**Background**
Contractors who clean solar parks and large roofs need a tracked solar panel cleaning robot that drives on the modules themselves. Hand crews are slow and unsafe on steep rows. An operator beside the array steers by radio, and softened water comes through a trailing hose.

**Goals**
- Clean 1,800 m² an hour, working in both directions of travel without turning round.
- Climb and steer on wet glass sloping up to 25 degrees.
- Run 3 hours on a 24 V battery that is changed on site, at about 290 W average.
- Stop by itself before it runs off the edge of the array. It must also stop from the handset and from the machine.

**Constraints**
- Mass 66 kg with battery, because a crew carries it onto the row.
- At most 1.9 m long and 1.55 m wide, for the van.
- Average pressure under the running gear no more than 10 kPa. Nothing hard may touch the glass.
- Water arrives at 4 bar through a G1/2 hose end. Use no more than 7 l/min. The hose drags with up to 50 N from any side.
- A safety rope is always attached, and its anchor takes a 4 kN arrest. Each lifting point takes 360 N upward.
- Outdoor use in sun and water; electrical enclosures to IP65.
- 150 machines a year. Build cost no more than €9,000, and special tooling no more than €20,000 in all.
- The maker is a small machinery builder that cuts, folds, welds, machines and assembles. Regional suppliers offer casting, moulding in plastics and rubber, extrusion, forging, coating, printed parts, cable work and electronics.

The designer's answer:

**1. What the slope and the output demand**

A 1.2 m sweep at 25 m/min gives 1,800 m²/h. A 1.0 m sweep would need 30 m/min and a longer stop at every edge. The 1.55 m width limit leaves 350 mm for bearings and drives beside a 1.2 m brush, so I take 1.2 m.

My piece estimate is nearer 74 kg than 66, and a thicker rope bridge and dampers for the heads will add to it. So I size the drives for 76. On 25 degrees the pull is 76 × 9.81 × sin 25° + 50 N of hose = 365 N. Two tracks share it at a pitch radius of 75.8 mm, which is 13.8 N m each. Skid turning on the slope, at a friction of 0.6, adds about 9 N m.

**2. A brush at each end, not one underneath**

The tracks stand 534 mm apart and are 110 wide, so a brush between them could be only 424 wide. A single end brush would make the robot turn at every row end. I put one 1,200 mm roller in a hood at each end, beyond 833 mm long tracks. The robot is then about 1.69 m long.

**3. Track drive**

Each rear wheel has a 200 W motor on a 50:1 worm gearbox: 60 rpm, 19 N m rated, 35 N m peak. That covers 13.8 N m for climbing, and the peak covers turning. With 34 teeth of 14 mm, the speed is 28.6 m/min. In-line gearmotors would stand across the hull from both walls. The worm lays the motor along the wall and leaves the middle free. A spring-applied brake backs it up.

The shaft is 303 stainless, 20 mm at the hub. It runs in a 6004 bearing behind a lip seal in the hull wall and a 6002 in the outer plate. The wheel is therefore held on both sides.

**4. Keeping a belt on wheels that grow**

The track is a toothed polyurethane belt with a central guide rib. Acetal wheels need no grease or coating, but they grow in sun and water. I turn them to 148.4 mm, 0.3 under nominal. A fixed take-up would put all that growth into the belt cords. Instead, disc springs push each idler with 800 N and add 240 N per millimetre.

A wheel mould would take much of the tooling budget, and the 36 mm web is thick for moulding. The wheels are turned and milled instead. Each is parted in the guide groove, so that a cutter reaches the full length of the teeth.

Four HDPE rollers a side carry the lower run on the tip of the guide.

**5. Soft feet**

Each track has 22 silicone treads on hollow EPDM blocks, all alike. Eight lie flat under each track: 16 × 66 × 110 mm = 0.116 m², or 6.4 kPa at 76 kg. The tread grooves raise that to about 7.4 kPa. At 6,600 pads a year, compression moulding pays. This is where the tooling money goes.

**6. Heads that follow the glass**

A fixed head would lift the tracks at a raised module edge. Each head swings up 10 degrees about a pivot 239 mm inboard of the brush and 88 mm above it, which raises the brush 43 mm. Acetal bushes carry it and need no grease. A slotted lower stop sets the bristle depth over nearly 17 mm. The lowest metal of a head, under its ends and belt case, is 22 mm above the glass, or 18 at the deepest setting, where a raised module edge can reach it. Edging of 3 mm EPDM is glued on there.

A 150 W, 10:1 gearmotor gives 4.3 N m rated and 9 N m peak at 300 rpm. In line with the brush, its 68 mm body would hang 30 mm above the glass in the runoff. It sits in a box on the hood instead. A cross shaft leads to a toothed belt at the end of the head. Each brush is driven from one end only: a second shaft, belt and case would add about 1.6 kg to a head.

The brush core is a 25.4 mm square aluminium tube with a 1.2 mm wall. It sags about 0.6 mm under the 1.7 kg of segments and its own weight.

**7. Hose and water**

A hose fixed to the rear wall would yaw the robot with 50 N × 0.426 m = 21 N m, and it would be run over in reverse. A swinging arm on a central mast leads the pull through the middle, 433 mm up and above both heads. An acetal bush takes the pull, and a rotary elbow carries only water.

There are 22 nozzles at 0.25 l/min, so 5.5 l/min. Every water joint is outside the hull. One unbroken tube crosses the inside.

**8. The rope must not hang on the lid**

At 45 degrees, 4 kN lifts with 2.8 kN. Six plastic star knobs hold the lid, and they can't be trusted with that. The eye is screwed through the lid to a 3 mm bridge welded to the tub's floor and walls. Each of its six M6 screws takes about 470 N of direct lift. The price is that the eye must come off before the lid.

**9. Power, stopping and leads**

A 24 V, 40 Ah pack holds 960 Wh. It lies under a hatch and feeds four motor drivers through an isolator and a contactor. The stop button and the radio's stop relay open the contactor, and the brakes close.

Four optical sensors look down in the track lanes, about 200 mm beyond the axles. At 0.48 m/s that leaves 0.4 s before an axle reaches the edge. Brush motor and sensor leads leave by keyed waterproof sockets in the end walls, so a head unplugs.

**Making it at 150 a year**
- Hull, hoods, head arms and track plates: 5052 sheet, laser cut, folded where needed and mostly powder coated. No press tools. Enclosures are welded where they must seal.
- Shafts, hubs, posts and bushes: turned from bar. Hexagon posts keep their flats for a spanner.
- Bearing housings of the brushes and cross shafts: milled from plate.
- Skirts, edging and gaskets: laser cut.
- Bought: gearmotors, belts, pulleys, bearings, disc springs, brush segments, nozzles, valves, battery, controls and fasteners.

**Assembly**
1. Weld and coat the tub; fit the head brackets and wall fittings.
2. Fit inner track plates, posts and roller axles, then seals, shafts, gearmotors and hubs.
3. Lay wheels, idler, springs and rollers into the slack belt on the bench. Slide the set on, glue on the pads and close with the outer plate.
4. Fit electronics and battery, then the lid with its mast, and last the rope eye.
5. Build each head aside, hang it on its bushes and plug it in.
6. Set belt tension and bristle depth.

**Service**
- The pack lifts out through the hatch.
- With belt, bearing screws and end cap off, a brush drops down; a slot clears its driven stub.
- Four M8 screws and two knobs release a head, once its leads and tubes are unplugged.
- With the outer plate and the wheel and roller screws off and the jack screw slack, the track set slides off as one.

**Check against the brief**
- Output: 1.2 × 28.6 × 60 = 2,060 m²/h before row changes. These and lane overlap may take 7 minutes an hour; whether they fit isn't shown and has to be timed.
- Both directions: met.
- 25 degrees: torque met. Grip needs a friction of about 0.54 on wet glass; to be tested. Turning there isn't shown: the outer track would push 300 N with 338 N on it, a friction of 0.89. The curve or the tread has to change.
- Run time: 960 / 290 = 3.3 h; to be tested at that average. Three hours take 91% of the pack, so its yield when cold and aged must be worked out.
- Mass: missed. The pieces add up to about 74 kg, even with windows in hidden plates and a single drive for each brush. The thicker bridge and the dampers have to fit into 2 kg more: would you accept 76 kg, at 19 kg for each of four carriers?
- Size: met, about 1.69 by 1.38 m.
- Glass pressure: met on average, about 7.4 kPa, or 8.5 with seven pads flat, against 10. Contact only by soft parts: met; at a raised module edge, the rubber edging under the hood ends and belt cases lands first.
- Water: met, 5.5 l/min, G1/2 inlet.
- Hose drag: met; about 12 MPa in the arm, at its slot, and 11 at its weld, where 6061 yields at about 80.
- Rope anchor: missed. About 120 MPa is estimated in the bridge. The sheet yields at 193, but welding softens 5052 to about 90 MPa. Sheet of 4.76 mm would bring the stress down to 77 MPa or less, for about 0.5 kg. Its wider bends make the bridge 104 mm wide, though, and only 102 are free between the electronics plate and the gearmotors. The room there and the margin over that yield have to be worked out, and the bridge then pull-tested.
- Lifting points: four handles, each on two M8 screws; the nylon grips are to be tested at 360 N.
- Edge stop: downhill, with the hose pulling, a friction of 0.54 only holds the robot. Its stopping distance has to be worked out against the 200 mm, then tested.
- Handset and machine stops, IP65: to be tested.
- Sun: the temperature in the shut hull is still to be calculated.
- Cost and tooling: not costed, which must be done before release. Bar and sheet work, machined wheels and one pad shape serve them.
- Weak spots still open: heads are raised by hand and hold only when fully up, and the roller bores are plain and will wear in grit; they need a proven life or bushes. A head let go half-way can crush a hand, so each needs a damper that lets it rise freely but sink slowly. Its force, its stroke and its mountings on arm and hull have to be worked out.

The model you see next is still without the thicker bridge and the head dampers. It can't be released until it has both, the open points are settled and you have accepted the mass that is still over.

design.py (build123d, millimetres) builds the pieces and their assembly, and ends with product, the parts list, where each made piece names the folder of its shop programs. Part 1 of 5:

FILE: design.py
"""Tracked solar panel cleaning robot: a carrier on two padded tracks with a hooded roller brush at each end."""

from contextlib import contextmanager
from functools import cache
from math import atan2, cos, degrees, hypot, pi, radians, sin, sqrt, tan

from build123d import *


X, Y, Z = Vector(1, 0, 0), Vector(0, 1, 0), Vector(0, 0, 1)
SIDES = (-1, 1)

# Stock sheet
T_SKIN, T_LID, T_TUB, T_FRAME, T_BRACKET, T_PLATE, T_STRIP = 1.21, 1.9, 2.28, 3.04, 4.76, 6.35, 0.91
SEAM = 0.3  # half the gap between flanges that are welded shut
RIVET_HOLE, SEALED_RIVET, SEALED_RIVET_HOLE = 4.2, 3.2, 3.3
CLEAR = {3: 3.4, 4: 4.5, 5: 5.5, 6: 6.6, 8: 9}  # ISO 273 medium
G14, G12 = 13.16, 20.96  # ISO 228 pipe threads
PITCH = {3: 0.5, 4: 0.7, 5: 0.8, 6: 1, 8: 1.25, 12: 1.5, G14: 1.337, G12: 1.814}
CORE = {3: 2.5, 4: 3.3, 5: 4.2, 6: 5, 8: 6.8, G14: 11.8, G12: 19.05}
CLINCH_HOLE, CLINCH_HOLE_M4, CLINCH_HOLE_M3 = 8.7, 5.4, 4.2  # M6, M4 and M3 self-clinching nuts
BEARINGS = {"6001": (12, 28, 8), "6002": (15, 32, 9), "6004": (20, 42, 12), "6204": (20, 47, 14)}  # stainless, sealed on both sides

# Hull
TUB_X, TUB_Y, RIM_Z, RIM_WIDTH = 426, 202, 213, 23
FLOOR_X, FLOOR_Z, BOW_Z = 380, 48, 105
WALL_Y, DECK_Z = TUB_Y - T_TUB, FLOOR_Z + T_TUB
GASKET_GAP, GASKET_T, LIMITER_D = 6, 9, 10
LID_X, LID_Y, LID_Z = 428, 205, 283
LID_RIM_Z = RIM_Z + GASKET_GAP
LID_FOOT, LID_TOP, LID_CORNER = (402, 178), (355, 152), (45, 38)
LID_DROP = LID_Z - LID_RIM_Z - 2 * T_LID
LID_KNOBS = [(s * 414, 0) for s in SIDES] + [(s * 215, t * 191) for s in SIDES for t in SIDES]
CLIPS, CLIP_RIVET = [(-1, 70, 245), (-1, 300, 245), (1, -300, 266), (1, -140, 266), (1, 268, 266)], 15  # side, x, z
EYE_X, EYE_D, EYE_CIRCLE = 198, 100, 80
EYE_SEAL, EYE_GASKET_T, BRIDGE_W, BRIDGE_EAVE_Z = 0.8, 1, 96, 183
HATCH_X, HATCH_L, HATCH_W, HATCH_SEAL, HATCH_FOAM = -201, 214, 296, 4, 6
HATCH_RUN, HATCH_RISE, HATCH_CORNER, HATCH_BOSS = 22, 18, 18, (64, 236)
OPENING, UPSTAND_H, HATCH_FRAME_W, HATCH_SEAL_W = (180, 264), 10, 13, 8
HINGE_X, HINGE_Z, HINGE_Y, HINGE_W, HINGE_LEAF, HINGE_PITCH = -314.5, 290, 66, 40, 3, 13
HINGE_RIVET_X, HINGE_RIVET_UP, HATCH_OPEN = -331, 13, 147
CATCH_X, CATCH_Y, CATCH_TAB, BUTTON_L = -78.5, 118, (8, 30), 30
WATER_PORT_Z, POWER_PORT_Z, SENSOR_PORT, GLAND_SEAL = 186, 146, (96, 128), 2.5
STOP_AT, ANTENNA_AT = (-95, 247), (95, 247)  # y and z on the lid's rear slope
ISOLATOR_AT, INLET_AT, VENT_AT = (52, 142), (98, WATER_PORT_Z), (-48, 122)  # on the rear wall
VALVE_AT, VALVE_HOLES, VALVE_PORT, VALVE_H, VALVE_SOCKET_AT = (-45, WATER_PORT_Z), 40, 20, 70, (-48, 153)  # outside the rear wall
FLOOR_DRAINS = [(s * 340, 0) for s in SIDES]

# Mast and hose arm
MAST_FOOT, MAST_SKIRT, MAST_TOP, MAST_TOP_Z = (136, 156), (98, 106), (74, 82), 324
MAST_BOLTS = [(x, s * 67) for x in (-56, 0, 56) for s in SIDES]
DOUBLER = (134, 294)
POST_FLANGE, POST_BOLT, POST_D, JOURNAL_D, POST_SPIGOT = 60, 22, 36, 28, 16
COLLAR_Z, COLLAR_H, SLEEVE_D, SLEEVE_H, BUSH_D = 390, 18, 50, 49, 36
SPIGOT_DEPTH, POST_TOP_Z = 13, 457.5
MANIFOLD, PORT_Z, WATER_BORE = (63.5, 72, 31.75), 303, 8
ARM_Z, ARM_D, ARM_WALL, ARM_END, ARM_HOLE_Y = 433, 38.1, 1.6, 295, 105
SOCKET_D, SOCKET_L, SOCKET_DEPTH, G12_THREAD = 54, 40, 15, 12

# Tracks: 14M belt of 123 teeth on two wheels of 34
BELT_PITCH, BELT_TEETH, WHEEL_TEETH = 14, 123, 34
WHEELBASE = (BELT_TEETH - WHEEL_TEETH) * BELT_PITCH / 2
DRIVE_X, AXLE_Z, TRACK_Y, TRACK_W = 321, 105, 267, 110
IDLER_X, TRACK_X = DRIVE_X - WHEELBASE, DRIVE_X - WHEELBASE / 2
PITCH_R = WHEEL_TEETH * BELT_PITCH / (2 * pi)
WHEEL_D, WHEEL_W, WHEEL_RIM, WHEEL_Y = 148.4, 100, 12, 219  # 0.3 under the 14M size, which the acetal passes half way from cold and dry to hot and wet
GAP_D, GAP_DEPTH, GAP_TIP_R, TOOTH_D, TOOTH_H = 10, 6.2, 1.5, 9.1, 6  # ISO 13050 H14M
BELT_BACK_R, BELT_PLAIN = 78.5, 17  # the teeth are ground off the outer edge, which lies on the wheels' plain rims
GUIDE_TIP, GUIDE_GROOVE, GUIDE_R, GUIDE_FLANK, GUIDE_NOTCH = 9.9, 12, 64.5, 20, (2.5, 5.5)  # K17 guide, and its groove at the tip
DISH_D, DISH_IN, DISH_OUT = 126, 38, 26
WEB_Y, WEB_T = WHEEL_Y + DISH_IN, WHEEL_W - DISH_IN - DISH_OUT
WHEEL_HOLE_D, WHEEL_HOLE_CIRCLE = 20, 96
WHEEL_BORE, HUB_D, HUB_CIRCLE, HUB_FLANGE_T, HUB_SPIGOT = 48, 68, 58, 10, 16
WHEEL_POCKET, DOWEL, DOWEL_CIRCLE = (72, 119, 19), (5, 16), 61
PADS, PAD_L, TREAD_L, PAD_H, CUSHION_H = 22, 74, 66, AXLE_Z - BELT_BACK_R, 22
CELL_W, CELL_H, CELL_PITCH, CELL_Z, TREAD_GROOVE, TREAD_PITCH, TREAD_ANGLE = 15, 18.4, 17.8, 11.2, 1.4, 20, 52
PAD_SINK = 3  # by so much a pad thins as it is stretched round a wheel
STUD_D, STUD_YS, ANCHOR_W, ANCHOR_T = 6, [24 * k for k in range(-2, 3)], 11, 1.2  # the tread's keys
INNER_Y, OUTER_Y = TUB_Y + T_BRACKET, 330
FRAME_HALF, TAKE_UP = 356, (-10, 10)
PILOT_HOLE, PILOT = 12, (11.75, 4.2)  # the spigots of posts and roller axles
ROLLER_D, ROLLER_LAND, ROLLER_BORE = 63, 56, 14.5
ROLLER_Z = AXLE_Z - GUIDE_R + ROLLER_LAND / 2
ROLLER_XS, ROLLER_HOLLOW = [IDLER_X + BELT_PITCH * (15 + 7 * k) for k in range(4)], (50, 10)
ROLLER_HOLE, ROLLER_HOLE_CIRCLE = (13, 80), 36
HANDLE_X, HANDLE_Z, HANDLE_TILT, HANDLE_HOLES = 160, 149, 8, 117
HANDLE_POSTS = [(TRACK_X + s * (HANDLE_X + k * HANDLE_HOLES / 2 * cos(radians(HANDLE_TILT))),
                 HANDLE_Z - k * HANDLE_HOLES / 2 * sin(radians(HANDLE_TILT))) for s in SIDES for k in SIDES]
PLAIN_POSTS, JACK_POST = [(83, 156), (245, 66)], (-150, AXLE_Z)
FRAME_SCREWS = [*HANDLE_POSTS, *PLAIN_POSTS, JACK_POST, *((x, ROLLER_Z) for x in ROLLER_XS)]
FORK_REACH, FORK_W, FORK_Y, JACK_L = 89, 44, (208.5, 327.5), 160
THRUST_BAR, THRUST_GROOVE, SPRING_YS = (12.7, 96, 22.225), (8.5, 3), (-36, 36)
# Two stacks of DIN 2093 B 20 discs, 18.9 free, push each idler with 800 N and give 1 mm for 240 N more
DISC_SPRING, DISCS, STACK_L, SPRING_SLEEVE, FORK_HOLE, AXLE_PLAY = (10.2, 20, 0.8), 14, 16, (10, 25), 10.2, 0.4
GEAR_CIRCLE, GEAR_PILOT, GEAR_BORE, GEAR_FLANGE_T, GEAR_SPIGOT = 75, 60, 18, 12, 50  # size 40 worm gearbox
GEAR_Y, HUB_Y, CAP_SCREW_R = WALL_Y - GEAR_FLANGE_T, 222, 23

# Brush heads, about the brush axis, x toward the hull. The rear head is centred on its mount like the front one.
HEAD_X, BRUSH_Z, BRUSH_L, HEAD_Y, HOOD_Y = 696, 64, 1200, 620, 617
HOOD_TOP = 123
HOOD = [(-139, 4), (-139, 60), (-125, 77), (-94, 77), (-63, HOOD_TOP), (45, HOOD_TOP), (111, 83), (111, 10)]
END_RIVET_Y, END_TAB = 603, 20
END_RIVETS = [(0, 24), (1, 11), (2, 10), (3, 31), (4, 16), (4, 92), (5, 38), (6, 20), (6, 54)]  # facet, distance along it
SKIRT_T, SKIRT_L, SKIRT_DROP, SKIRT_STRIP_L, SKIRT_STRIP_W = 1.5, 1230, 60, 1180, 18
SKIRT_YS, SKIRT_RIVETS = [162 * (k - 3.5) for k in range(8)], [(0, 16), (6, 63)]
ARM_Y, RIB_FOOT_W, RIB_FOOT_SLIT, WELD_ROOM = 193, 24, (-30, 2.5, 18), 4.5
LINK_Y = ARM_Y + T_BRACKET
RIB_RIVET_Y, RIB_RIVETS = LINK_Y + RIB_FOOT_W / 2, [(1, 10), (3, 30), (4, 16), (4, 52), (4, 88)]
HOOD_RIVET, HOOD_RIVET_Y = (4, 86), 236
RIB_BOLTS, ARM_BOLTS = [(-8, 143), (36, 143)], [(96, 146), (166, 139)]
PIVOT, GUIDE_REACH, LOCK, HEAD_LIFT = (239, 88), 72, (243, 40), 10
GUIDE = (PIVOT[0] - GUIDE_REACH, PIVOT[1])
PIVOT_D, DISC_D, DISC_T, SHIM_T, PIVOT_PLAY = 20, 46, 10, 1, 0.4
PIN_SLEEVE_D, PIN_SLEEVE_L, GUIDE_SET, LOCK_POCKET, LIFT_STOP = 12, 8, (-1, 4), 16, (173, 35)
PIN_FLANGE_D, PIN_FLANGE_T = 16, 1.6  # a sleeve stands on its flange, which spans the bracket's slot
BRACKET_Y, WALL_X = ARM_Y - SHIM_T - T_BRACKET, HEAD_X - TUB_X
BRACKET_BEND, BRACKET_FOOT, BRACKET_BOLTS = 7.2, (120, 62, 142), [(y, z) for y in (131, 167) for z in (74, 130)]
# The edge sensors look down in the lanes of the tracks, 67 clear of the skirts and about 200 beyond the axles
SENSOR_X, SENSOR_Y, SENSOR_Z, SENSOR_T, SENSOR_HOLES = 177, 300, 20, 12, 25
SENSOR_FOOT, SENSOR_RIVET_Y, SENSOR_RIVETS = (28, 32, 70), 17, [(6, HOOD[6][1] - z) for z in (40, 62)]
BRUSH_D, BRUSH_CORE_D, SEGMENT_L, TUFT_ROWS, TUFT_RINGS = 2 * BRUSH_Z, 56, 99, 24, 8  # bristles at their pressed length, 20 short of free
SEGMENTS, SEGMENT_SLOT, BUFFER_D, BUFFER_T = 12, (13, 5.4), 40, 8  # the row grows in the sun into a foam ring at each end, and slides 4 each way on its pins
BRUSH_TUBE, BRUSH_TUBE_WALL, STUB_SPIGOT_L, STUB_HOLLOW, STUB_FILLET = 25.4, 1.2, 65, (18, 57), 1.5
DRIVE_SPIGOT_L, DRIVE_HOLLOW = 130, (19, 122)  # a driven stub leads the belt's overhung pull into the tube's thin walls
HOUSING_T, HOUSING_SCREW_X, HOUSING_HOLE, STUB_SLOT = 16, 38, 41, 16
END_Y = HEAD_Y - T_TUB
SHAFT_Z, SHAFT_D, SHAFT_BAR, SHAFT_Y = 175, 12, 12.7, (55, 662)
PULLEY_TEETH, PULLEY_Y, BRUSH_BELT_W = 30, 630, 15  # HTD 5M
BELT_SET = (-2, 8)  # a driven brush bearing goes up to free the belt, and down to tighten it
BOX_Y, BOX_TOP, BOX_CHAMFER, BOX_SCREW = 122, 227, (20, 22), 18
BOX_X = (HOOD[4][0], HOOD[5][0])
BOX_MID, COVER_SCREW_Y = sum(BOX_X) / 2, 107
COVER_SEAM, ROSETTE_D, ROSETTE_Y, ROSETTE_Z = (-27, 216, 1.3), 20, 58, 141
SADDLE_BOLTS = [(BOX_MID + s * 38, t * 90) for s in SIDES for t in SIDES]
TUBE_D, TUBE_WALL, TUBE_FLANGE_D, TUBE_FLANGE_T, TUBE_CIRCLE = 31.75, 0.9, 62, 5, 48
SOCKET_HEX, SOCKET_HEX_L, WHITE_T, WHITE_W, WHITE_HOLE = 38, 31, 12, 76, 24
CASE_W, CASE_Z, CASE_DEPTH, CASE_CHAMFER, CASE_SCREW_Z = 102, (-42, 225), 70, 21, 88
PIPE_D, PIPE_WALL, SADDLE_W, SADDLE_DROP, TEE_Y = 25, 1.5, 22, 26, 122
OUTER_BAR, OUTER_PIPE_Y, OUTER_NOZZLES = (-110, HOOD[2][1] + SADDLE_DROP), 548, [165 * k for k in range(-3, 4)]
INNER_BAR, INNER_PIPE_Y, INNER_NOZZLES = (124, 119), 446, [-378, -228, 228, 378]

# Inside the hull
BATTERY_AT, BATTERY, TRAY_WALL, TRAY_FLARE, STRAP_SLOT_Z = (HATCH_X, -42), (160, 165, 185), 27, (35, 14), 17
SHELF_Z, SHELF_L, PANEL_AT = 196, 164, (HATCH_X, 98)
CHASSIS_AT, CHASSIS, CHASSIS_LIFT = (22, 0), (250, 352), 20
CHASSIS_FEET = [(s * 116, t * 166) for s in SIDES for t in SIDES]
BOARD_AT, BOARD, BOARD_HOLES, BOARD_LIFT = (-66, -5), (100, 90), (90, 80), 10
BOARD_PLUGS = {"front far sensor": (-30, 35), "front near sensor": (-10, 35), "rear far sensor": (10, 35), "rear near sensor": (30, 35),
               "contactor": (-40, 12), "valve": (-40, -12), "supply": (40, 12), "stop": (40, -12), "PLC": (-15, -35), "radio": (25, -35)}
UNITS = {  # length, width, height, places on the electronics plate
    "Motor driver": (100, 32, 74, [(62, y) for y in (-140, -100, 100, 140)]),
    "PLC": (90, 84, 60, [(-66, -108)]),
    "Contactor": (50, 44, 58, [(-80, 132)]),
    "Fuse block": (84, 44, 32, [(-64, 76)]),
    "Radio receiver": (96, 52, 34, [(62, -46)]),
    "DC converter": (60, 36, 22, [(62, 8)]),
    "Gyro": (40, 34, 18, [(62, 54)]),
}
PANEL = (126, 84, 34)


# ---------------------------------------------------------------- features

def frame(origin, normal=Z, along=None):
    """A plane at origin that faces normal."""
    normal = Vector(normal).normalized()
    along = Vector(along) if along is not None else Y if abs(normal.X) > 0.99 else X
    return Plane(origin, x_dir=along - normal * along.dot(normal), z_dir=normal)


def at(origin, normal=Z, along=None):
    return Location(frame(origin, normal, along))


def ring_of(circle, count, start=0):
    """Points evenly spaced on a circle of that diameter."""
    return [(circle / 2 * cos(radians(start + 360 * k / count)), circle / 2 * sin(radians(start + 360 * k / count))) for k in range(count)]


def corners(length, width):
    return [(s * length / 2, t * width / 2) for s, t in ((-1, -1), (1, -1), (1, 1), (-1, 1))]


def chamfered(x0, x1, y0, y1, dx, dy):
    """An oblong with its four corners cut off, counter-clockwise."""
    return [(x0, y0 + dy), (x0 + dx, y0), (x1 - dx, y0), (x1, y0 + dy), (x1, y1 - dy), (x1 - dx, y1), (x0 + dx, y1), (x0, y1 - dy)]


def outline(points):
    """A sketch through (x, y) or (x, y, corner radius)."""
    if sum(a[0] * b[1] - a[1] * b[0] for a, b in zip(points, [*points[1:], points[0]])) < 0:
        points = points[::-1]
    with BuildSketch() as sketch:
        Polygon(*[p[:2] for p in points], align=None)
        for x, y, r in (p for p in points if len(p) == 3):
            fillet(sketch.vertices().sort_by_distance((x, y, 0))[0], r)
    return sketch.sketch


def shifted(points, by, closed=False):
    """A polyline moved to its left, by one distance or by one for each edge."""
    points = [Vector(*p[:2]) for p in points]
    edges = list(zip(points, points[1:] + points[:1] if closed else points[1:]))
    by = by if isinstance(by, list) else [by] * len(edges)
    lines = [(a + Z.cross((b - a).normalized()) * d, (b - a).normalized()) for (a, b), d in zip(edges, by)]
    meet = lambda p, u, q, v: p + u * ((q - p).cross(v).Z / u.cross(v).Z)
    knees = [meet(*lines[k - 1], *lines[k]) for k in range(not closed, len(lines))]
    if not closed:
        knees = [lines[0][0], *knees, points[-1] + Z.cross(lines[-1][1]) * by[-1]]
    return [(p.X, p.Y) for p in knees]


def turn_at(points, k):
    """Degrees by which a polyline turns left at its corner k."""
    a, b, c = (Vector(*p[:2]) for p in points[k - 1:k + 2])
    return degrees(atan2((b - a).cross(c - b).Z, (b - a).dot(c - b)))


def strip_section(line, t, r=None):
    """The section of a bent sheet that lies to the right of line, with inside radius r."""
    r, other, last = r or t, shifted(line, -t), len(line) - 1
    radius = lambda k, s: (r + t * (s * turn_at(line, k) < 0),) if 0 < k < last else ()
    return outline([(*p, *radius(k, 1)) for k, p in enumerate(line)] + [(*p, *radius(k, -1)) for k, p in enumerate(other)][::-1])


def pad(plane, sketch, t, mode=Mode.ADD):
    extrude(plane * sketch, amount=t, dir=plane.z_dir, mode=mode)


def holes(points, d, plane=Plane.XY, span=(-1, 8)):
    """Plain holes along the plane's normal."""
    with Locations(*[Location(plane) * Pos(x, y, sum(span) / 2) for x, y in points]):
        Cylinder(d / 2, span[1] - span[0], mode=Mode.SUBTRACT)


def windows(middles, length, width, radius, t, plane=Plane.XY):
    """Oblong openings with round corners, through a plate that lies on the plane."""
    for x, y in middles:
        pad(plane, outline([(x + dx, y + dy, radius) for dx, dy in corners(length, width)]), t, Mode.SUBTRACT)


def slots(points, d, travel, rotation=0, t=8):
    """Slots through a plate that lies on z = 0; travel: from where to where their screws go."""
    with BuildSketch() as sketch:
        with Locations(*[Pos(*p) * Rot(0, 0, rotation) * Pos(sum(travel) / 2, 0) for p in points]):
            SlotCenterToCenter(travel[1] - travel[0], d)
    pad(Plane.XY, sketch.sketch, t, Mode.SUBTRACT)


def rod(d, start, end, plane=Plane.XY, mode=Mode.ADD):
    with Locations(Location(plane) * Pos(0, 0, (start + end) / 2)):
        Cylinder(d / 2, abs(end - start), mode=mode)


def block(xs, ys, zs, mode=Mode.ADD):
    with Locations(tuple(sum(v) / 2 for v in (xs, ys, zs))):
        Box(*(abs(v[1] - v[0]) for v in (xs, ys, zs)), mode=mode)


def hexagon(flats, start, end, plane=Plane.XY):
    pad(plane.offset(start), outline(ring_of(flats / cos(pi / 6), 6)), end - start)


def spin(points, plane=Plane.XY, mode=Mode.ADD):
    """A half section of (radius, height) revolved about the plane's normal."""
    section = Plane(plane.origin, x_dir=plane.x_dir, z_dir=-plane.y_dir)
    revolve(section * outline(points), Axis(plane.origin, plane.z_dir), mode=mode)


def drilled_depth(d, depth):
    """A blind thread is drilled three pitches deeper than it is tapped."""
    return depth + 3 * PITCH[d]


def drilled(plane, d, depth):
    """A blind hole that goes into the plane against its normal, with the drill's point."""
    spin([(0, 0), (d / 2, 0), (d / 2, -depth), (0, -depth - d / 2 / tan(radians(59)))], plane, Mode.SUBTRACT)


def tapped(plane, d, depth):
    """A blind thread that goes into the plane against its normal, with the drill's point."""
    r, deep = CORE[d] / 2, drilled_depth(d, depth)
    spin([(0, 0), (d / 2, 0), (d / 2, -depth), (r, -depth), (r, -deep), (0, -deep - r / tan(radians(59)))], plane, Mode.SUBTRACT)


def contour(steps, edge, sign=1):
    """The (radius, z) corners of (diameter, length) steps from z = 0; sign -1 for a bore. Proud corners are chamfered, those of grooves and low steps not."""
    size = [sign * d / 2 for d, _ in steps]
    groove = lambda k: 0 < k < len(size) - 1 and size[k] < min(size[k - 1], size[k + 1]) and steps[k][1] <= 12
    points, z = [], 0
    for k, (d, length) in enumerate(steps):
        for other, end, way in ((k - 1, z, 1), (k + 1, z + length, -1)):
            drop = size[k] - size[other] if 0 <= other < len(size) else 2 * edge
            c = min(edge, drop / 2, length / 3) if drop >= 0.5 and d and not groove(other) else 0
            if 0 < drop < 0.05:  # a bearing's seat rises from the shaft by a ramp
                points.append((d / 2, end + way))
            else:
                points += ([(d / 2 - sign * c, end), (d / 2, end + way * c)] if c else [(d / 2, end)])[::way]
        z += length
    return points


def turned(outside, bore=None, edge=0.5):
    """The lathe work of a round piece that stands on z = 0."""
    length = sum(step[1] for step in outside)
    spin(contour(outside, edge) + contour(bore or [(0, length)], edge, -1)[::-1])


def across_corners(flats):
    return round(flats / cos(pi / 6) + 0.05, 1)


def turned_hexagon(flats, outside):
    """A piece turned from hexagon bar, whose flats take a spanner."""
    turned(outside)
    pad(Plane.XY, outline(ring_of(flats / cos(pi / 6), 6)), sum(step[1] for step in outside), Mode.INTERSECT)


def keyway(d, z, key, mode=Mode.SUBTRACT):
    """A DIN 6885 seat in a shaft, on its +x side; key is (width, length, depth)."""
    width, length, depth = key
    with BuildSketch() as slot:
        SlotOverall(length, width)
    pad(frame((d / 2 - depth, 0, z), X, Z), slot.sketch, depth + 1, mode)


def fold(plane, a, b, angle, t, r=None):
    """Bends the sheet on plane up (+) or down along its edge a to b, the sheet on the left, at an inside radius of r or t.
    Gives the plane of the new flange: its origin at b's end, x toward a, y away from the bend."""
    a, b = plane.from_local_coords((*a, 0)), plane.from_local_coords((*b, 0))
    along, up, r = (a - b).normalized(), plane.z_dir, r or t
    hinge = Axis(b + up * (t + r if angle > 0 else -r), along if angle > 0 else -along)
    revolve(Face(Wire.make_polygon([a, b, b + up * t, a + up * t])), hinge, abs(angle))
    out = (b - hinge.position).rotate(Axis((0, 0, 0), hinge.direction), abs(angle))
    return Plane(hinge.position + out, x_dir=along, z_dir=up.rotate(Axis((0, 0, 0), hinge.direction), abs(angle)))


def flange(plane, a, b, angle, t, height, r=None):
    """A bend with an oblong flange of that flat height."""
    side, length = fold(plane, a, b, angle, t, r), hypot(a[0] - b[0], a[1] - b[1])
    pad(side, outline([(0, 0), (length, 0), (length, height), (0, height)]), t)
    return side


def trimmed(a, b, start=SEAM, end=SEAM):
    """The edge a to b, shortened at both ends."""
    way = (Vector(*b) - Vector(*a)).normalized()
    return (a[0] + way.X * start, a[1] + way.Y * start), (b[0] - way.X * end, b[1] - way.Y * end)


def hipped(top, feet, drop, t):
    """A folded frustum below z = 0. top: its inside outline; feet: the two lower corners of each side. A side that runs to a point is blunted."""
    edges = list(zip(top, top[1:] + top[:1]))
    runs = [(Vector(*f[0]) - Vector(*a)).dot((Vector(*b) - Vector(*a)).normalized().cross(Z)) for (a, b), f in zip(edges, feet)]
    angles = [degrees(atan2(drop, run)) for run in runs]
    base = shifted(top, [t * tan(radians(angle / 2)) for angle in angles], closed=True)
    pad(Plane.XY, outline(base), t)
    for k, angle in enumerate(angles):
        a, b = trimmed(base[k], base[(k + 1) % len(base)])
        side, length = fold(Plane.XY, a, b, -angle, t), hypot(a[0] - b[0], a[1] - b[1])
        p, q = (side.to_local_coords(Vector(*f, -drop)) for f in feet[k])
        share = 1 - 2 * t / p.Y * (feet[k][0] == feet[k][1])
        pad(side, outline([(0, 0), (length, 0), (length + (p.X - SEAM - length) * share, p.Y * share), ((q.X + SEAM) * share, q.Y * share)]), t)


def on_hood(facet, distance, y, lift=0):
    """The plane at a point of the hood's outside, facing out."""
    a, b = (Vector(x, 0, z) for x, z in HOOD[facet:facet + 2])
    way = (b - a).normalized()
    return frame(a + way * distance + Y * y + way.cross(Y) * lift, way.cross(Y), Y)


def hood_holes(places, ys, d, span=(-6, 4)):
    with Locations(*[Location(on_hood(facet, distance, y, sum(span) / 2)) for facet, distance in places for y in ys]):
        Cylinder(d / 2, span[1] - span[0], mode=Mode.SUBTRACT)


def other_hand(shape):
    """The mirror image of a piece that is drawn upright in its x-y plane."""
    with BuildPart() as part:
        add(shape)
        mirror(about=Plane.XY, mode=Mode.REPLACE)
    return part.part


# ---------------------------------------------------------------- hull

@cache
def make_tub_shell():
    """Floor, bow, stern and end walls in one sheet."""
    half = [(TUB_X - RIM_WIDTH, RIM_Z), (TUB_X, RIM_Z), (TUB_X, BOW_Z), (FLOOR_X, FLOOR_Z)]
    with BuildPart() as part:
        pad(Plane.XZ.offset(-WALL_Y), strip_section(half + [(-x, z) for x, z in half[::-1]], T_TUB), 2 * WALL_Y)
        both = dict(plane=Plane.YZ, span=(-TUB_X - 1, TUB_X + 1))
        holes([(s * y, z + BRUSH_Z) for y, z in BRACKET_BOLTS for s in SIDES], CLEAR[6], **both)
        holes([(0, WATER_PORT_Z)], 16.5, Plane.YZ, (-TUB_X - 1, 5 - TUB_X))
        holes([(0, POWER_PORT_Z)], 24.5, **both)
        holes([(s * SENSOR_PORT[0], SENSOR_PORT[1]) for s in SIDES], 12.3, **both)
        rear = dict(plane=Plane.YZ, span=(TUB_X - 5, TUB_X + 1))
        holes([ISOLATOR_AT], 22.5, **rear)  # IEC 60947 22 mm controls
        holes([INLET_AT], 16.5, **rear)
        holes([VALVE_SOCKET_AT, VENT_AT], 12.3, **rear)
        holes(VALVE_SCREWS, CLEAR[5], **rear)
        holes(FLOOR_DRAINS, 12.3, Plane.XY.offset(FLOOR_Z))
        holes(LID_KNOBS[:2], CLINCH_HOLE, Plane.XY.offset(RIM_Z), (-T_TUB, 0))
        holes(FLOOR_SCREWS, CLEAR[5], Plane.XY.offset(FLOOR_Z))
    return part.part


FLOOR_SCREWS = [(CHASSIS_AT[0] + x, CHASSIS_AT[1] + y) for x, y in CHASSIS_FEET]
VALVE_SCREWS = [(VALVE_AT[0] + s * VALVE_HOLES / 2, VALVE_AT[1]) for s in SIDES]
GEAR_SCREWS = [(DRIVE_X + x, AXLE_Z + z) for x, z in ring_of(GEAR_CIRCLE, 4, 45)]


@cache
def make_near_tub_side():
    """Its rim meets the shell's. The bend's relief is a slit, which is welded shut with the rim's joint and ground flat for the gasket."""
    bend_x, bend_z = TUB_X - RIM_WIDTH - SEAM, RIM_Z - 2 * T_TUB
    slit = [(bend_x + 2 * SEAM, RIM_Z), (bend_x + 2 * SEAM, bend_z - 2), (bend_x, bend_z - 2), (bend_x, bend_z)]
    half = [(FLOOR_X, FLOOR_Z, 4), (TUB_X, BOW_Z, 4), (TUB_X, RIM_Z, 4), *slit]
    with BuildPart() as part:
        pad(Plane.XY, outline(half + [(-p[0], *p[1:]) for p in half[::-1]]), T_TUB)
        flange(Plane.XY, (bend_x, bend_z), (-bend_x, bend_z), -90, T_TUB, RIM_WIDTH - 2 * T_TUB)
        holes(FRAME_SCREWS, CLEAR[8])
        holes(GEAR_SCREWS, CLEAR[6])
        holes([(DRIVE_X, AXLE_Z)], GEAR_SPIGOT + 0.5)
        holes([(x, y - WALL_Y) for x, y in LID_KNOBS if y > 0], CLINCH_HOLE, Plane.XZ, (-RIM_Z, T_TUB - RIM_Z))
    return part.part


@cache
def make_far_tub_side():
    return other_hand(make_near_tub_side())


@cache
def make_battery_tray():
    """Its lips flare outward and lead the pack in; the strap passes between them"""
    base = corners(BATTERY[0] + 1, BATTERY[1] + 1)
    with BuildPart() as part:
        pad(Plane.XY, outline(base), T_LID)
        for k in range(4):
            a, b = trimmed(base[k], base[(k + 1) % 4], 1, 1)
            wall, length = flange(Plane.XY, a, b, 90, T_LID, TRAY_WALL), hypot(a[0] - b[0], a[1] - b[1])
            for start, end in [(length, length / 2 + 18), (length / 2 - 18, 0)] if k % 2 else [(length, 0)]:
                flange(wall, (start, TRAY_WALL), (end, TRAY_WALL), -TRAY_FLARE[0], T_LID, TRAY_FLARE[1])
            if k % 2:
                with BuildSketch() as strap_slot:
                    with Locations((BATTERY[1] / 2 - 0.5, STRAP_SLOT_Z)):
                        SlotOverall(32, 5)
                pad(wall, strap_slot.sketch, T_LID, Mode.SUBTRACT)
        holes(corners(90, 90), 50)
    return part.part


PANEL_SCREWS = [(s * (PANEL[0] / 2 + 6), PANEL_AT[1]) for s in SIDES]


@cache
def make_panel_shelf():
    with BuildPart() as part:
        line = [(PANEL_AT[1] - PANEL[1] / 2 - 4, -18), (PANEL_AT[1] - PANEL[1] / 2 - 4, 0), (WALL_Y, 0), (WALL_Y, -30)]
        pad(Plane.YZ.offset(-SHELF_L / 2), strip_section(line, T_TUB), SHELF_L)
        holes(PANEL_SCREWS, CLINCH_HOLE_M4, span=(-T_TUB, 0))
        windows([(0, PANEL_AT[1])], PANEL[0] - 20, PANEL[1] - 20, 10, T_TUB, Plane.XY.offset(-T_TUB))
    return part.part


def board_screws():
    return [(BOARD_AT[0] + x, BOARD_AT[1] + y) for x, y in corners(*BOARD_HOLES)]


def unit_screws(name):
    length, _, _, places = UNITS[name]
    return [(x + s * (length / 2 + 6), y) for x, y in places for s in SIDES]


@cache
def make_electronics_plate():
    with BuildPart() as part:
        pad(Plane.XY, outline([(*p, 6) for p in corners(*CHASSIS)]), T_TUB)
        holes(CHASSIS_FEET, CLEAR[5])
        holes([p for name in UNITS for p in unit_screws(name)], CLINCH_HOLE_M4)
        holes(board_screws(), 4.2)
        windows([BOARD_AT], BOARD[0] - 26, BOARD[1] - 22, 8, T_TUB)
        for length, width, _, places in (size for name, size in UNITS.items() if name != "Motor driver"):  # the drivers are cooled by the plate
            windows(places, length - 14, width - 12, 6, T_TUB)
    return part.part


@cache
def make_interface_board():
    with BuildPart() as part:
        pad(Plane.XY, outline(corners(*BOARD)), 1.6)
        holes(corners(*BOARD_HOLES), 3.2)
    return part.part


@cache
def make_lid_gasket():
    with BuildPart() as part:
        pad(Plane.XY, outline([(*p, 3) for p in corners(2 * TUB_X + 2, 2 * TUB_Y + 4)]), GASKET_T)
        pad(Plane.XY, outline([(*p, 3) for p in corners(2 * LID_FOOT[0] + 4, 2 * LID_FOOT[1] + 4)]), GASKET_T, Mode.SUBTRACT)
        holes(LID_KNOBS, LIMITER_D - 0.4, span=(0, GASKET_T))
    return part.part


HINGE_RIVET_YS = [s * HINGE_Y + k * HINGE_PITCH for s in SIDES for k in (-1, 0, 1)]
EYE_SCREWS = ring_of(EYE_CIRCLE, 6, 30)


def on_lid_end(y, z, lift=0):
    """The plane on the outside of the lid's rear slope."""
    run = LID_FOOT[0] - LID_TOP[0]
    out = Vector(LID_DROP, 0, run).normalized()
    return frame(Vector(LID_FOOT[0] - run * (z - LID_RIM_Z - T_LID) / LID_DROP, y, z) + out * (T_LID + lift), out, Y)


def on_lid_slope(s, x, z, lift=0):
    """The plane on the outside of the lid's slope on side s."""
    run = LID_FOOT[1] - LID_TOP[1]
    out = Vector(0, s * LID_DROP, run).normalized()
    return frame(Vector(x, s * (LID_FOOT[1] - run * (z - LID_RIM_Z - T_LID) / LID_DROP), z) + out * (T_LID + lift), out, X * -s)


@cache
def make_lid():
    """One blank: top, four slopes, four corner facets. The hips are welded and ground."""
    top = chamfered(-LID_TOP[0], LID_TOP[0], -LID_TOP[1], LID_TOP[1], *LID_CORNER)
    foot = corners(2 * LID_FOOT[0], 2 * LID_FOOT[1])
    with BuildPart() as part:
        hipped(top, [(foot[k // 2], foot[(k + 1) // 2 % 4]) for k in range(8)], LID_DROP, T_LID)
        windows([(HATCH_X, 0)], *OPENING, 2 * T_LID, T_LID)
        holes(MAST_BOLTS, CLEAR[6])
        holes([(CATCH_X, s * CATCH_Y) for s in SIDES], CLEAR[5])
        holes([(EYE_X + x, y) for x, y in EYE_SCREWS], 7)
        holes([(HINGE_RIVET_X, y) for y in HINGE_RIVET_YS], SEALED_RIVET_HOLE)
        for slope in (on_lid_slope(*clip) for clip in CLIPS):
            holes([(0, -CLIP_RIVET)], SEALED_RIVET_HOLE, frame(slope.origin - Z * (LID_Z - T_LID), slope.z_dir, slope.x_dir), (-4, 1))
        for place, d in ((STOP_AT, 22.5), (ANTENNA_AT, 12.3)):  # IEC 60947 22 mm controls
            slope = on_lid_end(*place)
            holes([(0, 0)], d, frame(slope.origin - Z * (LID_Z - T_LID), slope.z_dir, Y), (-4, 1))
    return part.part


@cache
def make_lid_rim():
    with BuildPart() as part:
        pad(Plane.XY, outline([(*p, 3) for p in corners(2 * LID_X, 2 * LID_Y)]), T_LID)
        pad(Plane.XY, outline([(*p, 3) for p in corners(2 * LID_FOOT[0] - 6, 2 * LID_FOOT[1] - 6)]), T_LID, Mode.SUBTRACT)
        holes(LID_KNOBS, 7)
    return part.part


@cache
def make_lid_doubler():
    """Spans the lid from fold to fold under the mast"""
    with BuildPart() as part:
        pad(Plane.XY, outline([(*p, 6) for p in corners(*DOUBLER)]), T_TUB)
        windows([(0, 0)], 90, 100, 10, T_TUB)
        windows([(0, s * 110) for s in SIDES], 70, 46, 10, T_TUB)
        holes(MAST_BOLTS, CLINCH_HOLE)
    return part.part


BRIDGE_Z = LID_Z - T_LID - EYE_SEAL


@cache
def make_anchor_bridge():
    """Takes the rope's pull past the lid to the tub: a top, two slopes of 45 degrees and two aprons, welded at the hips and to both walls.
    The front apron goes down to the floor as an arch, through which the gearmotors pass; the rear one reaches round them"""
    top, ridge, drop = Plane.XY.offset(BRIDGE_Z - T_FRAME), WALL_Y + BRIDGE_EAVE_Z - BRIDGE_Z, BRIDGE_Z - BRIDGE_EAVE_Z
    setback, root = 2 * T_FRAME * tan(pi / 8), BRIDGE_Z - 2 * T_FRAME
    base, slope_l, under = corners(BRIDGE_W - 4 * T_FRAME, 2 * (ridge - setback)), drop * sqrt(2) - setback, (T_FRAME + SEAM) * sqrt(2)
    shoulder = [(ridge - setback - SEAM, root), (ridge + 2 * T_FRAME + 4 - under, root - 4), (WALL_Y, BRIDGE_EAVE_Z - under)]
    aprons = {3: [(WALL_Y, DECK_Z + 5), (WALL_Y - 5, DECK_Z), (171, DECK_Z), (118, 225, 90)],
              1: [(WALL_Y, 100), (196, 100), (192.5, 130), (192.5, 185.5, 40), (130, 185.5, 20), (80, 205, 60)]}
    with BuildPart() as part:
        pad(top, outline(base), T_FRAME)
        for k in range(4):
            a, b = trimmed(base[k], base[(k + 1) % 4])
            side = fold(top, a, b, -90 if k in aprons else -45, T_FRAME)
            if k in aprons:
                half, middle = shoulder + aprons[k], abs(a[1])
                pad(side, outline([(middle + s * y, root - z, *r) for s in SIDES for y, z, *r in half[::s]]), T_FRAME)
            else:
                half, middle = [(abs(a[0]), 0), (BRIDGE_W / 2 - T_FRAME - SEAM, 8), (BRIDGE_W / 2 - T_FRAME - SEAM, slope_l)], abs(a[0])
                pad(side, outline([(middle + s * x, y) for s in SIDES for x, y in half[::s]]), T_FRAME)
                windows([(middle, slope_l / 2 - 2)], 44, 84, 12, T_FRAME, side)
        holes(EYE_SCREWS, CLINCH_HOLE, top)
    return part.part


@cache
def make_eye_gasket():
    """Seals the lid to the bridge round the eye's six screws"""
    with BuildPart() as part:
        pad(Plane.XY, outline([(*p, 12) for p in corners(BRIDGE_W - 12, EYE_D + 4)]), EYE_GASKET_T)
        holes(EYE_SCREWS, CLEAR[6])
    return part.part


@cache
def make_hatch_upstand():
    """Half of the kerb that is welded into the lid's opening, and keeps the water on the lid out of it"""
    x, y = OPENING[0] / 2, OPENING[1] / 2
    with BuildPart() as part:
        pad(Plane.XY, strip_section([(0, y), (x, y), (x, -y), (0, -y)], T_LID), T_LID + UPSTAND_H)
    return part.part


@cache
def make_hatch_gasket():
    length, width = HATCH_L + 2, HATCH_W + 2
    with BuildPart() as part:
        pad(Plane.XY, outline([(*p, 8) for p in corners(length, width)]), HATCH_FOAM)
        windows([(0, 0)], length - 2 * HATCH_SEAL_W, width - 2 * HATCH_SEAL_W, 3, HATCH_FOAM)
    return part.part


HATCH_SLOPE, HATCH_UNDER = atan2(HATCH_RISE, HATCH_RUN), T_BRACKET + HATCH_RISE - T_SKIN


def on_hatch_slope(distance, y, lift=0):
    """The plane at a point of the hatch's front slope, from the underside of the hatch's frame."""
    up, out = Vector(cos(HATCH_SLOPE), 0, sin(HATCH_SLOPE)), Vector(-sin(HATCH_SLOPE), 0, cos(HATCH_SLOPE))
    return frame(Vector(0.5 - HATCH_L / 2, y, T_BRACKET) + up * distance + out * lift, out, up)


@cache
def make_hatch_frame():
    """The hatch's rim, which presses the foam with a flat face. The two turn buttons hold it down by its tabs, and a finger lifts it there."""
    (reach, width), x = CATCH_TAB, HATCH_L / 2
    tabs = [p for y in (-CATCH_Y, CATCH_Y) for p in ((x, y - width / 2, 2), (x + reach, y - width / 2, 3), (x + reach, y + width / 2, 3), (x, y + width / 2, 2))]
    rim = [(*p, 7) for p in corners(HATCH_L, HATCH_W)]
    with BuildPart() as part:
        pad(Plane.XY, outline(rim[:2] + tabs + rim[2:]), T_BRACKET)
        windows([(0, 0)], HATCH_L - 2 * HATCH_FRAME_W, HATCH_W - 2 * HATCH_FRAME_W, 5, T_BRACKET)
    return part.part


@cache
def make_hatch():
    """Folded like the lid, with a facet at each corner; welded at its hips and all round to its frame, and ground."""
    inset, drop = 0.5 + T_SKIN / sin(HATCH_SLOPE), HATCH_RISE - T_SKIN
    foot, (x, y) = corners(HATCH_L - 2 * inset, HATCH_W - 2 * inset), (size / 2 - inset - drop / tan(HATCH_SLOPE) for size in (HATCH_L, HATCH_W))
    slope = on_hatch_slope(HINGE_RIVET_UP, 0)
    with BuildPart() as part:
        hipped(chamfered(-x, x, -y, y, HATCH_CORNER, HATCH_CORNER), [(foot[k // 2], foot[(k + 1) // 2 % 4]) for k in range(8)], drop, T_SKIN)
        holes([(0, y) for y in HINGE_RIVET_YS], SEALED_RIVET_HOLE, frame(slope.origin - Z * HATCH_UNDER, slope.z_dir, slope.x_dir), (-4, 1))
    return part.part


@cache
def make_hatch_boss():
    """Bonded on the hatch's top, which it stiffens."""
    with BuildPart() as part:
        pad(Plane.XY, outline([(*p, 22) for p in corners(*HATCH_BOSS)]), T_SKIN)
    return part.part


# ---------------------------------------------------------------- mast and hose arm

MAST_DROP = MAST_TOP_Z - LID_Z - 2 * T_FRAME
POST_BOLTS = corners(2 * POST_BOLT, 2 * POST_BOLT)


def on_mast_side(s, lift=0):
    """The plane inside the mast base's wall where a water fitting passes, in the base's own coordinates."""
    run, z = (MAST_SKIRT[1] - MAST_TOP[1]) / 2, PORT_Z - MAST_TOP_Z + T_FRAME
    out = Vector(0, s * MAST_DROP, run).normalized()
    return frame(Vector(0, s * (MAST_TOP[1] / 2 - run * z / MAST_DROP), z) + out * (lift - T_FRAME / 2) + Y * (T_FRAME / 2 / out.Y), out)


@cache
def make_mast_foot():
    with BuildPart() as part:
        pad(Plane.XY, outline([(*p, 10) for p in corners(*MAST_FOOT)]), T_FRAME)
        pad(Plane.XY, outline([(*p, 4) for p in corners(MAST_SKIRT[0] - 16, MAST_SKIRT[1] - 16)]), T_FRAME, Mode.SUBTRACT)
        holes(MAST_BOLTS, CLEAR[6])
    return part.part


@cache
def make_mast_base():
    foot = corners(*MAST_SKIRT)
    with BuildPart() as part:
        hipped(corners(*MAST_TOP), [(foot[k], foot[(k + 1) % 4]) for k in range(4)], MAST_DROP, T_FRAME)
        holes([(0, 0)], POST_SPIGOT + 1)
        holes(POST_BOLTS, CLEAR[6])
        for s in SIDES:
            holes([(0, 0)], 19, on_mast_side(s), (-2, 6))
    return part.part


@cache
def make_post_flange():
    with BuildPart() as part:
        pad(Plane.XY, outline([(*p, 7) for p in corners(POST_FLANGE, POST_FLANGE)]), T_BRACKET)
        holes([(0, 0)], POST_SPIGOT + 0.3)
        holes(POST_BOLTS, CLEAR[6])
    return part.part


POST_Z = MAST_TOP_Z - SPIGOT_DEPTH
POST_GROOVE = (3, 2.65)  # for an O-ring 12.5 x 2
MAST_POST = dict(outside=[(POST_SPIGOT - 0.06, POST_GROOVE[0]), (12.8, POST_GROOVE[1]), (POST_SPIGOT - 0.06, SPIGOT_DEPTH + T_BRACKET - sum(POST_GROOVE)),
                          (POST_D, COLLAR_Z - MAST_TOP_Z - T_BRACKET), (JOURNAL_D - 0.2, POST_TOP_Z - COLLAR_Z)])


@cache
def make_mast_post():
    with BuildPart() as part:
        turned(**MAST_POST)
        rod(WATER_BORE, 0, POST_TOP_Z - POST_Z, mode=Mode.SUBTRACT)
        tapped(Plane.XY.offset(POST_TOP_Z - POST_Z), G14, 12)
    return part.part


MANIFOLD_PORT = PORT_Z - MAST_TOP_Z + T_FRAME
MANIFOLD_SEAT, MANIFOLD_WELL, SEAL_LEAD_IN, PORT_THREAD, BOLT_THREAD = 11, 23, 1, 10, 14

@cache
def make_manifold():
    """Takes the post's spigot from above and feeds two G1/4 outlets"""
    length, width, height = MANIFOLD
    with BuildPart() as part:
        block((-length / 2, length / 2), (-width / 2, width / 2), (-height, 0))
        spin([(0, 0), (POST_SPIGOT / 2 + SEAL_LEAD_IN, 0), (POST_SPIGOT / 2, -SEAL_LEAD_IN), (POST_SPIGOT / 2, -MANIFOLD_SEAT), (0, -MANIFOLD_SEAT)], mode=Mode.SUBTRACT)
        rod(WATER_BORE, -MANIFOLD_WELL, 0, mode=Mode.SUBTRACT)
        rod(WATER_BORE, -width / 2, width / 2, frame((0, 0, MANIFOLD_PORT), Y), Mode.SUBTRACT)
        for s in SIDES:
            tapped(frame((0, s * width / 2, MANIFOLD_PORT), Y * s), G14, PORT_THREAD)
        for x, y in POST_BOLTS:
            tapped(Plane((x, y, 0)), 6, BOLT_THREAD)
    return part.part


SWIVEL_BUSH = dict(outside=[(SLEEVE_D, COLLAR_H), (BUSH_D + 0.08, SLEEVE_H)], bore=[(JOURNAL_D + 0.1, COLLAR_H + SLEEVE_H)])
SWIVEL_SLEEVE = dict(outside=[(SLEEVE_D, SLEEVE_H)], bore=[(BUSH_D, SLEEVE_H)], edge=1)
ARM_SOCKET = dict(outside=[(SOCKET_D, SOCKET_L)], bore=[(ARM_D + 0.2, SOCKET_DEPTH), (G12, SOCKET_L - SOCKET_DEPTH)], edge=1)


@cache
def make_swivel_bush():
    with BuildPart() as part:
        turned(**SWIVEL_BUSH)
    return part.part


@cache
def make_swivel_sleeve():
    with BuildPart() as part:
        turned(**SWIVEL_SLEEVE)
    return part.part


@cache
def make_swivel_washer():
    with BuildPart() as part:
        rod(40, 0, T_TUB)
        holes([(0, 0)], 13.5)
    return part.part


ARM_START, ARM_SLOT, ARM_DRAINS, DRAIN_D = 14, (40, 13), (40, 260), 4
SOCKET_PIN_WAYS = [(s * cos(pi / 4), -sin(pi / 4)) for s in SIDES]  # two set screws from below pin the socket to the arm


@cache
def make_hose_arm():
    """Along x, coped to the sleeve; the water tube leaves through its top."""
    with BuildPart() as part:
        rod(ARM_D, ARM_START, ARM_END, Plane.YZ)
        rod(ARM_D - 2 * ARM_WALL, 0, ARM_END, Plane.YZ, Mode.SUBTRACT)
        holes([(0, 0)], SLEEVE_D + 0.2, span=(-ARM_D, ARM_D))
        with BuildSketch() as slot:
            with Locations((ARM_HOLE_Y, 0)):
                SlotOverall(*ARM_SLOT)
        pad(Plane.XY, slot.sketch, ARM_D, Mode.SUBTRACT)
        holes([(x, 0) for x in ARM_DRAINS], DRAIN_D, span=(-ARM_D, 0))
        for y, z in SOCKET_PIN_WAYS:
            rod(5.1, 0, ARM_D, frame((ARM_END - SOCKET_DEPTH / 2, 0, 0), (0, y, z)), Mode.SUBTRACT)
    return part.part


@cache
def make_arm_socket():
    """Tapped G1/2 right through: the valve goes in from outside, the tube's fitting from inside. It comes off the arm for a new tube."""
    with BuildPart() as part:
        turned(**ARM_SOCKET)
        for x, y in SOCKET_PIN_WAYS:
            rod(5, 0, SOCKET_D, frame((0, 0, SOCKET_DEPTH / 2), (x, y, 0), Z), Mode.SUBTRACT)
    return part.part


# ---------------------------------------------------------------- tracks

def frame_outline():
    """The outline that both track plates share."""
    half = [(210, 50, 150), (FRAME_HALF, 60, 42), (FRAME_HALF, 149, 42)]
    return outline([(TRACK_X + x, z, r) for x, z, r in half] + [(TRACK_X, 197, 350)] + [(TRACK_X - x, z, r) for x, z, r in half[::-1]])


@cache
def make_outer_track_plate():
    """Located by the axle housing on the drive shaft, and clocked by the foremost post; the other posts have play, so nothing bends the shaft."""
    with BuildPart() as part:
        pad(Plane.XY, frame_outline(), T_BRACKET)
        pad(Plane.XY, outline([(TRACK_X - 128, 64, 4), (TRACK_X + 128, 64, 4), (TRACK_X, 130, 28)]), T_BRACKET, Mode.SUBTRACT)
        slots([(IDLER_X, AXLE_Z)], 16.5, TAKE_UP)
        slots([min(HANDLE_POSTS)], PILOT_HOLE, (-0.5, 0.5))
        holes([*sorted(HANDLE_POSTS)[1:], *PLAIN_POSTS, JACK_POST], PILOT_HOLE + 1)
        holes([(DRIVE_X, AXLE_Z)], HOUSING_PILOT)
        holes([(DRIVE_X, AXLE_Z + s * CAP_SCREW_R) for s in SIDES], CLEAR[5])
    return part.part


@cache
def make_inner_track_plate():
    """Stiffens the hull's wall where the roller axles stand out from it. Its windows are shut by that wall"""
    openings = [[(-132, 96, 8), (275, 96, 8), (275, 124, 8), (120, 142, 40), (50, 142, 20), (TRACK_X, 176, 20), (-70, 142, 20), (-132, 138, 8)],
                [(-268, 70, 8), (-168, 66, 8), (-168, 126, 8), (-268, 126, 8)]]
    with BuildPart() as part:
        pad(Plane.XY, frame_outline(), T_BRACKET)
        for opening in openings:
            pad(Plane.XY, outline(opening), T_BRACKET, Mode.SUBTRACT)
        slots([(IDLER_X, AXLE_Z)], 16.5, (TAKE_UP[0] - 8, TAKE_UP[1] + 8))  # for the axle's flats
        holes(FRAME_SCREWS, PILOT_HOLE)
        holes(GEAR_SCREWS, CLEAR[6])
        holes([(DRIVE_X, AXLE_Z)], GEAR_SPIGOT + 0.5)
    return part.part


POST_L, POST_THREAD, END_THREAD, POST_FLATS, JACK_D = OUTER_Y - INNER_Y + 2 * PILOT[1], 18, 17, 15.875, 25.4
POST_Y = INNER_Y - PILOT[1]
FRAME_POST = dict(outside=[PILOT, (across_corners(POST_FLATS), OUTER_Y - INNER_Y), PILOT])
JACK_ARM = (18, 46)
JACK_POST_BAR = dict(outside=[PILOT, JACK_ARM, (JACK_D, OUTER_Y - INNER_Y - 2 * JACK_ARM[1]), JACK_ARM, PILOT])


@cache
def make_frame_post():
    with BuildPart() as part:
        turned_hexagon(POST_FLATS, **FRAME_POST)
        for end in (frame((0, 0, 0), -Z), Plane.XY.offset(POST_L)):
            tapped(end, 8, POST_THREAD)
    return part.part


@cache
def make_jack_post():
    with BuildPart() as part:
        turned(**JACK_POST_BAR)
        for end in (frame((0, 0, 0), -Z), Plane.XY.offset(POST_L)):
            tapped(end, 8, POST_THREAD)
        rod(8, -JACK_D, JACK_D, frame((0, 0, POST_L / 2), X), Mode.SUBTRACT)
    return part.part


@cache
def make_thrust_bar():
    """Carries the two sleeves of the disc springs; its groove slides onto the jack screw's tip"""
    depth, length, height = THRUST_BAR
    with BuildPart() as part:
        block((0, depth), (-length / 2, length / 2), (-height / 2, height / 2))
        block((depth - THRUST_GROOVE[1], depth), (-length / 2, length / 2), (-THRUST_GROOVE[0] / 2, THRUST_GROOVE[0] / 2), Mode.SUBTRACT)
        holes([(y, 0) for y in SPRING_YS], 5, Plane.YZ, (0, depth))
    return part.part


@cache
def make_tension_fork():
    """Its notches push the idler axle forward; its web slides on the two sleeves and rests on the disc springs"""
    span, web = FORK_Y[1] - FORK_Y[0], FORK_REACH + T_BRACKET
    with BuildPart() as part:
        line = [(-10, span / 2), (web, span / 2), (web, -span / 2), (-10, -span / 2)]
        pad(Plane.XY.offset(-FORK_W / 2), strip_section(line, T_BRACKET, BRACKET_BEND), FORK_W)
        with BuildSketch() as notch:
            with Locations((-10.2, 0)):
                SlotCenterToCenter(20, 25.4)
        pad(Plane.XZ.offset(-span), notch.sketch, 2 * span, Mode.SUBTRACT)
        holes([(y, 0) for y in SPRING_YS], FORK_HOLE, Plane.YZ, (FORK_REACH, web))
    return part.part


INNER_HALF, OUTER_HALF = TRACK_Y - WHEEL_Y, WHEEL_Y + WHEEL_W - TRACK_Y
INNER_WHEEL = dict(bore=[(DISH_D, DISH_IN), (WHEEL_BORE, INNER_HALF - DISH_IN)], edge=0.5)
OUTER_WHEEL = dict(bore=[(DISH_D, DISH_OUT), (WHEEL_BORE, OUTER_HALF - DISH_OUT)], edge=1)
DOWELS, DOWEL_HOLE, DOWEL_DEPTH = ring_of(DOWEL_CIRCLE, 2), DOWEL[0] - 0.03, 9
HUB_SCREWS = ring_of(HUB_CIRCLE, 6, 30)


def guide_flare(height):
    """By so much a flank of the guide or of its groove stands out at that height over the guide's tip."""
    return height * tan(radians(GUIDE_FLANK))


def wheel_rim(width):
    """The outside of a wheel's half, from its face on z = 0 to the joint in the floor of the guide's groove."""
    rim, floor = WHEEL_D / 2, GUIDE_R - 1
    flank = [(r, width - GUIDE_GROOVE / 2 - guide_flare(r - GUIDE_R)) for r in (rim, floor)]
    return [(rim - 1, 0), (rim, 1), *flank, (floor, width - 0.5), (floor - 0.5, width)]


@cache
def wheel_teeth():
    with BuildSketch() as teeth:
        Circle(WHEEL_D / 2)
        with PolarLocations(WHEEL_D / 2 - GAP_DEPTH + GAP_D / 2, WHEEL_TEETH):
            Circle(GAP_D / 2, mode=Mode.SUBTRACT)
        fillet(teeth.vertices(), GAP_TIP_R)
    return teeth.sketch


def wheel_half(width, plain, bore, edge):
    """What both halves share: rim, dish and bore, the tooth gaps from z = plain on, and the holes in the web."""
    with BuildSketch() as gaps:
        Circle(WHEEL_D / 2 + 1)
        add(wheel_teeth(), mode=Mode.SUBTRACT)
    spin(wheel_rim(width) + contour(bore, edge, -1)[::-1])
    pad(Plane.XY.offset(plain), gaps.sketch, width, Mode.SUBTRACT)
    holes(ring_of(WHEEL_HOLE_CIRCLE, 6), WHEEL_HOLE_D, span=(0, width))
    holes(HUB_SCREWS, CLEAR[5], span=(0, width))


@cache
def make_track_wheel():
    """The outer half of drive wheel and idler alike, in UV-stabilised acetal: 14M teeth behind a plain rim.
    The wheel is parted in the guide's groove, so that a cutter reaches the whole length of the teeth"""
    inner, outer, depth = WHEEL_POCKET
    with BuildPart() as part:
        wheel_half(OUTER_HALF, WHEEL_RIM, **OUTER_WHEEL)
        spin([(inner / 2, OUTER_HALF), (outer / 2, OUTER_HALF), (outer / 2, OUTER_HALF - depth), (inner / 2, OUTER_HALF - depth)], mode=Mode.SUBTRACT)
        for x, y in DOWELS:
            drilled(Plane((x, y, OUTER_HALF)), DOWEL_HOLE, DOWEL_DEPTH)
    return part.part


@cache
def make_inner_wheel_half():
    """Toothed right across; two dowels set its teeth in line with the outer half's"""
    with BuildPart() as part:
        wheel_half(INNER_HALF, 0, **INNER_WHEEL)
        holes(DOWELS, DOWEL_HOLE, span=(0, INNER_HALF))
    return part.part


HUB_SET_Z, HUB_KEY_TOP, KEY_6, KEY_4 = 12, 12.8, (6, 36, 3.5), (4, 20, 2.5)
HUB_L = WEB_Y + HUB_SPIGOT - HUB_Y
DRIVE_HUB = dict(outside=[(38, WEB_Y - HUB_Y - HUB_FLANGE_T), (HUB_D, HUB_FLANGE_T), (WHEEL_BORE - 0.15, HUB_SPIGOT)], bore=[(20, HUB_L)])
IDLER_HUB_Y, BEARING_GAP = WEB_Y - HUB_FLANGE_T, HUB_FLANGE_T + WEB_T - 24
IDLER_HUB = dict(outside=[(HUB_D, HUB_FLANGE_T), (WHEEL_BORE - 0.15, WEB_T)], bore=[(41.98, 12), (36, BEARING_GAP), (41.98, 12)])  # seats N7


@cache
def make_drive_hub():
    with BuildPart() as part:
        turned(**DRIVE_HUB)
        block((0, HUB_KEY_TOP), (-3, 3), (0, HUB_L), Mode.SUBTRACT)  # DIN 6885 6 x 6
        holes(HUB_SCREWS, 5, span=(WEB_Y - HUB_Y - HUB_FLANGE_T, HUB_L))
        rod(6, 0, 20, frame((0, 0, HUB_SET_Z), X), Mode.SUBTRACT)
    return part.part


@cache
def make_idler_hub():
    """Holds both 6004 bearings in metal, so that sun and water don't loosen them."""
    with BuildPart() as part:
        turned(**IDLER_HUB)
        holes(HUB_SCREWS, 5, span=(0, HUB_FLANGE_T))
    return part.part


@cache
def make_wheel_ring():
    """Spreads the six screws' load over the acetal, to 11 MPa"""
    with BuildPart() as part:
        rod(HUB_D + 4, 0, T_FRAME)
        holes([(0, 0)], WHEEL_BORE - 4)
        holes(HUB_SCREWS, CLEAR[5])
    return part.part


SHAFT_START, SEAT_Y = GEAR_Y - 68, GEAR_Y + 2.5
HOUSING_Y, HOUSING_PILOT = OUTER_Y - 12, 30
CAP_Y = HOUSING_Y + BEARINGS["6002"][2]
DRIVE_SHAFT = dict(outside=[(GEAR_BORE - 0.03, SEAT_Y - SHAFT_START), (20.01, 12), (25, HUB_Y - SEAT_Y - 12), (19.97, HUB_L),
                            (18, HOUSING_Y - HUB_Y - HUB_L), (15.01, 8.7)])
DRIVE_KEYS = [(GEAR_BORE, 32), (20, HUB_Y + HUB_L / 2 - SHAFT_START)]  # seat diameter, place along the shaft


@cache
def make_drive_shaft():
    with BuildPart() as part:
        turned(**DRIVE_SHAFT)
        for d, z in DRIVE_KEYS:
            keyway(d, z, KEY_6)
        tapped(Plane.XY.offset(CAP_Y - 0.3 - SHAFT_START), 6, END_THREAD)
    return part.part


GEARBOX_FLANGE = dict(outside=[(87, GEAR_FLANGE_T), (GEAR_SPIGOT, 13)], bore=[(GEAR_PILOT, 2.5), (42, 12), (35, 3.5), (38, 7)])


@cache
def make_gearbox_flange():
    """Centres the gearbox in the hull wall and holds a 6004 bearing and a 25 x 38 x 7 lip seal"""
    with BuildPart() as part:
        turned(**GEARBOX_FLANGE)
        holes(ring_of(GEAR_CIRCLE, 4, 45), CLEAR[6], span=(0, GEAR_FLANGE_T))
    return part.part


AXLE_HOUSING = dict(outside=[(56, OUTER_Y - HOUSING_Y), (HOUSING_PILOT - 0.2, 3)], bore=[(32, 10), (24, 5)])
CAP_GAP = 2.1  # to the bare plate: coats and sealant take 0.5 of it
CAP_L = OUTER_Y + T_BRACKET + CAP_GAP + 5 - CAP_Y
AXLE_CAP = dict(outside=[(19, CAP_L - 5), (34, 5)], bore=[(CLEAR[6], CAP_L)])
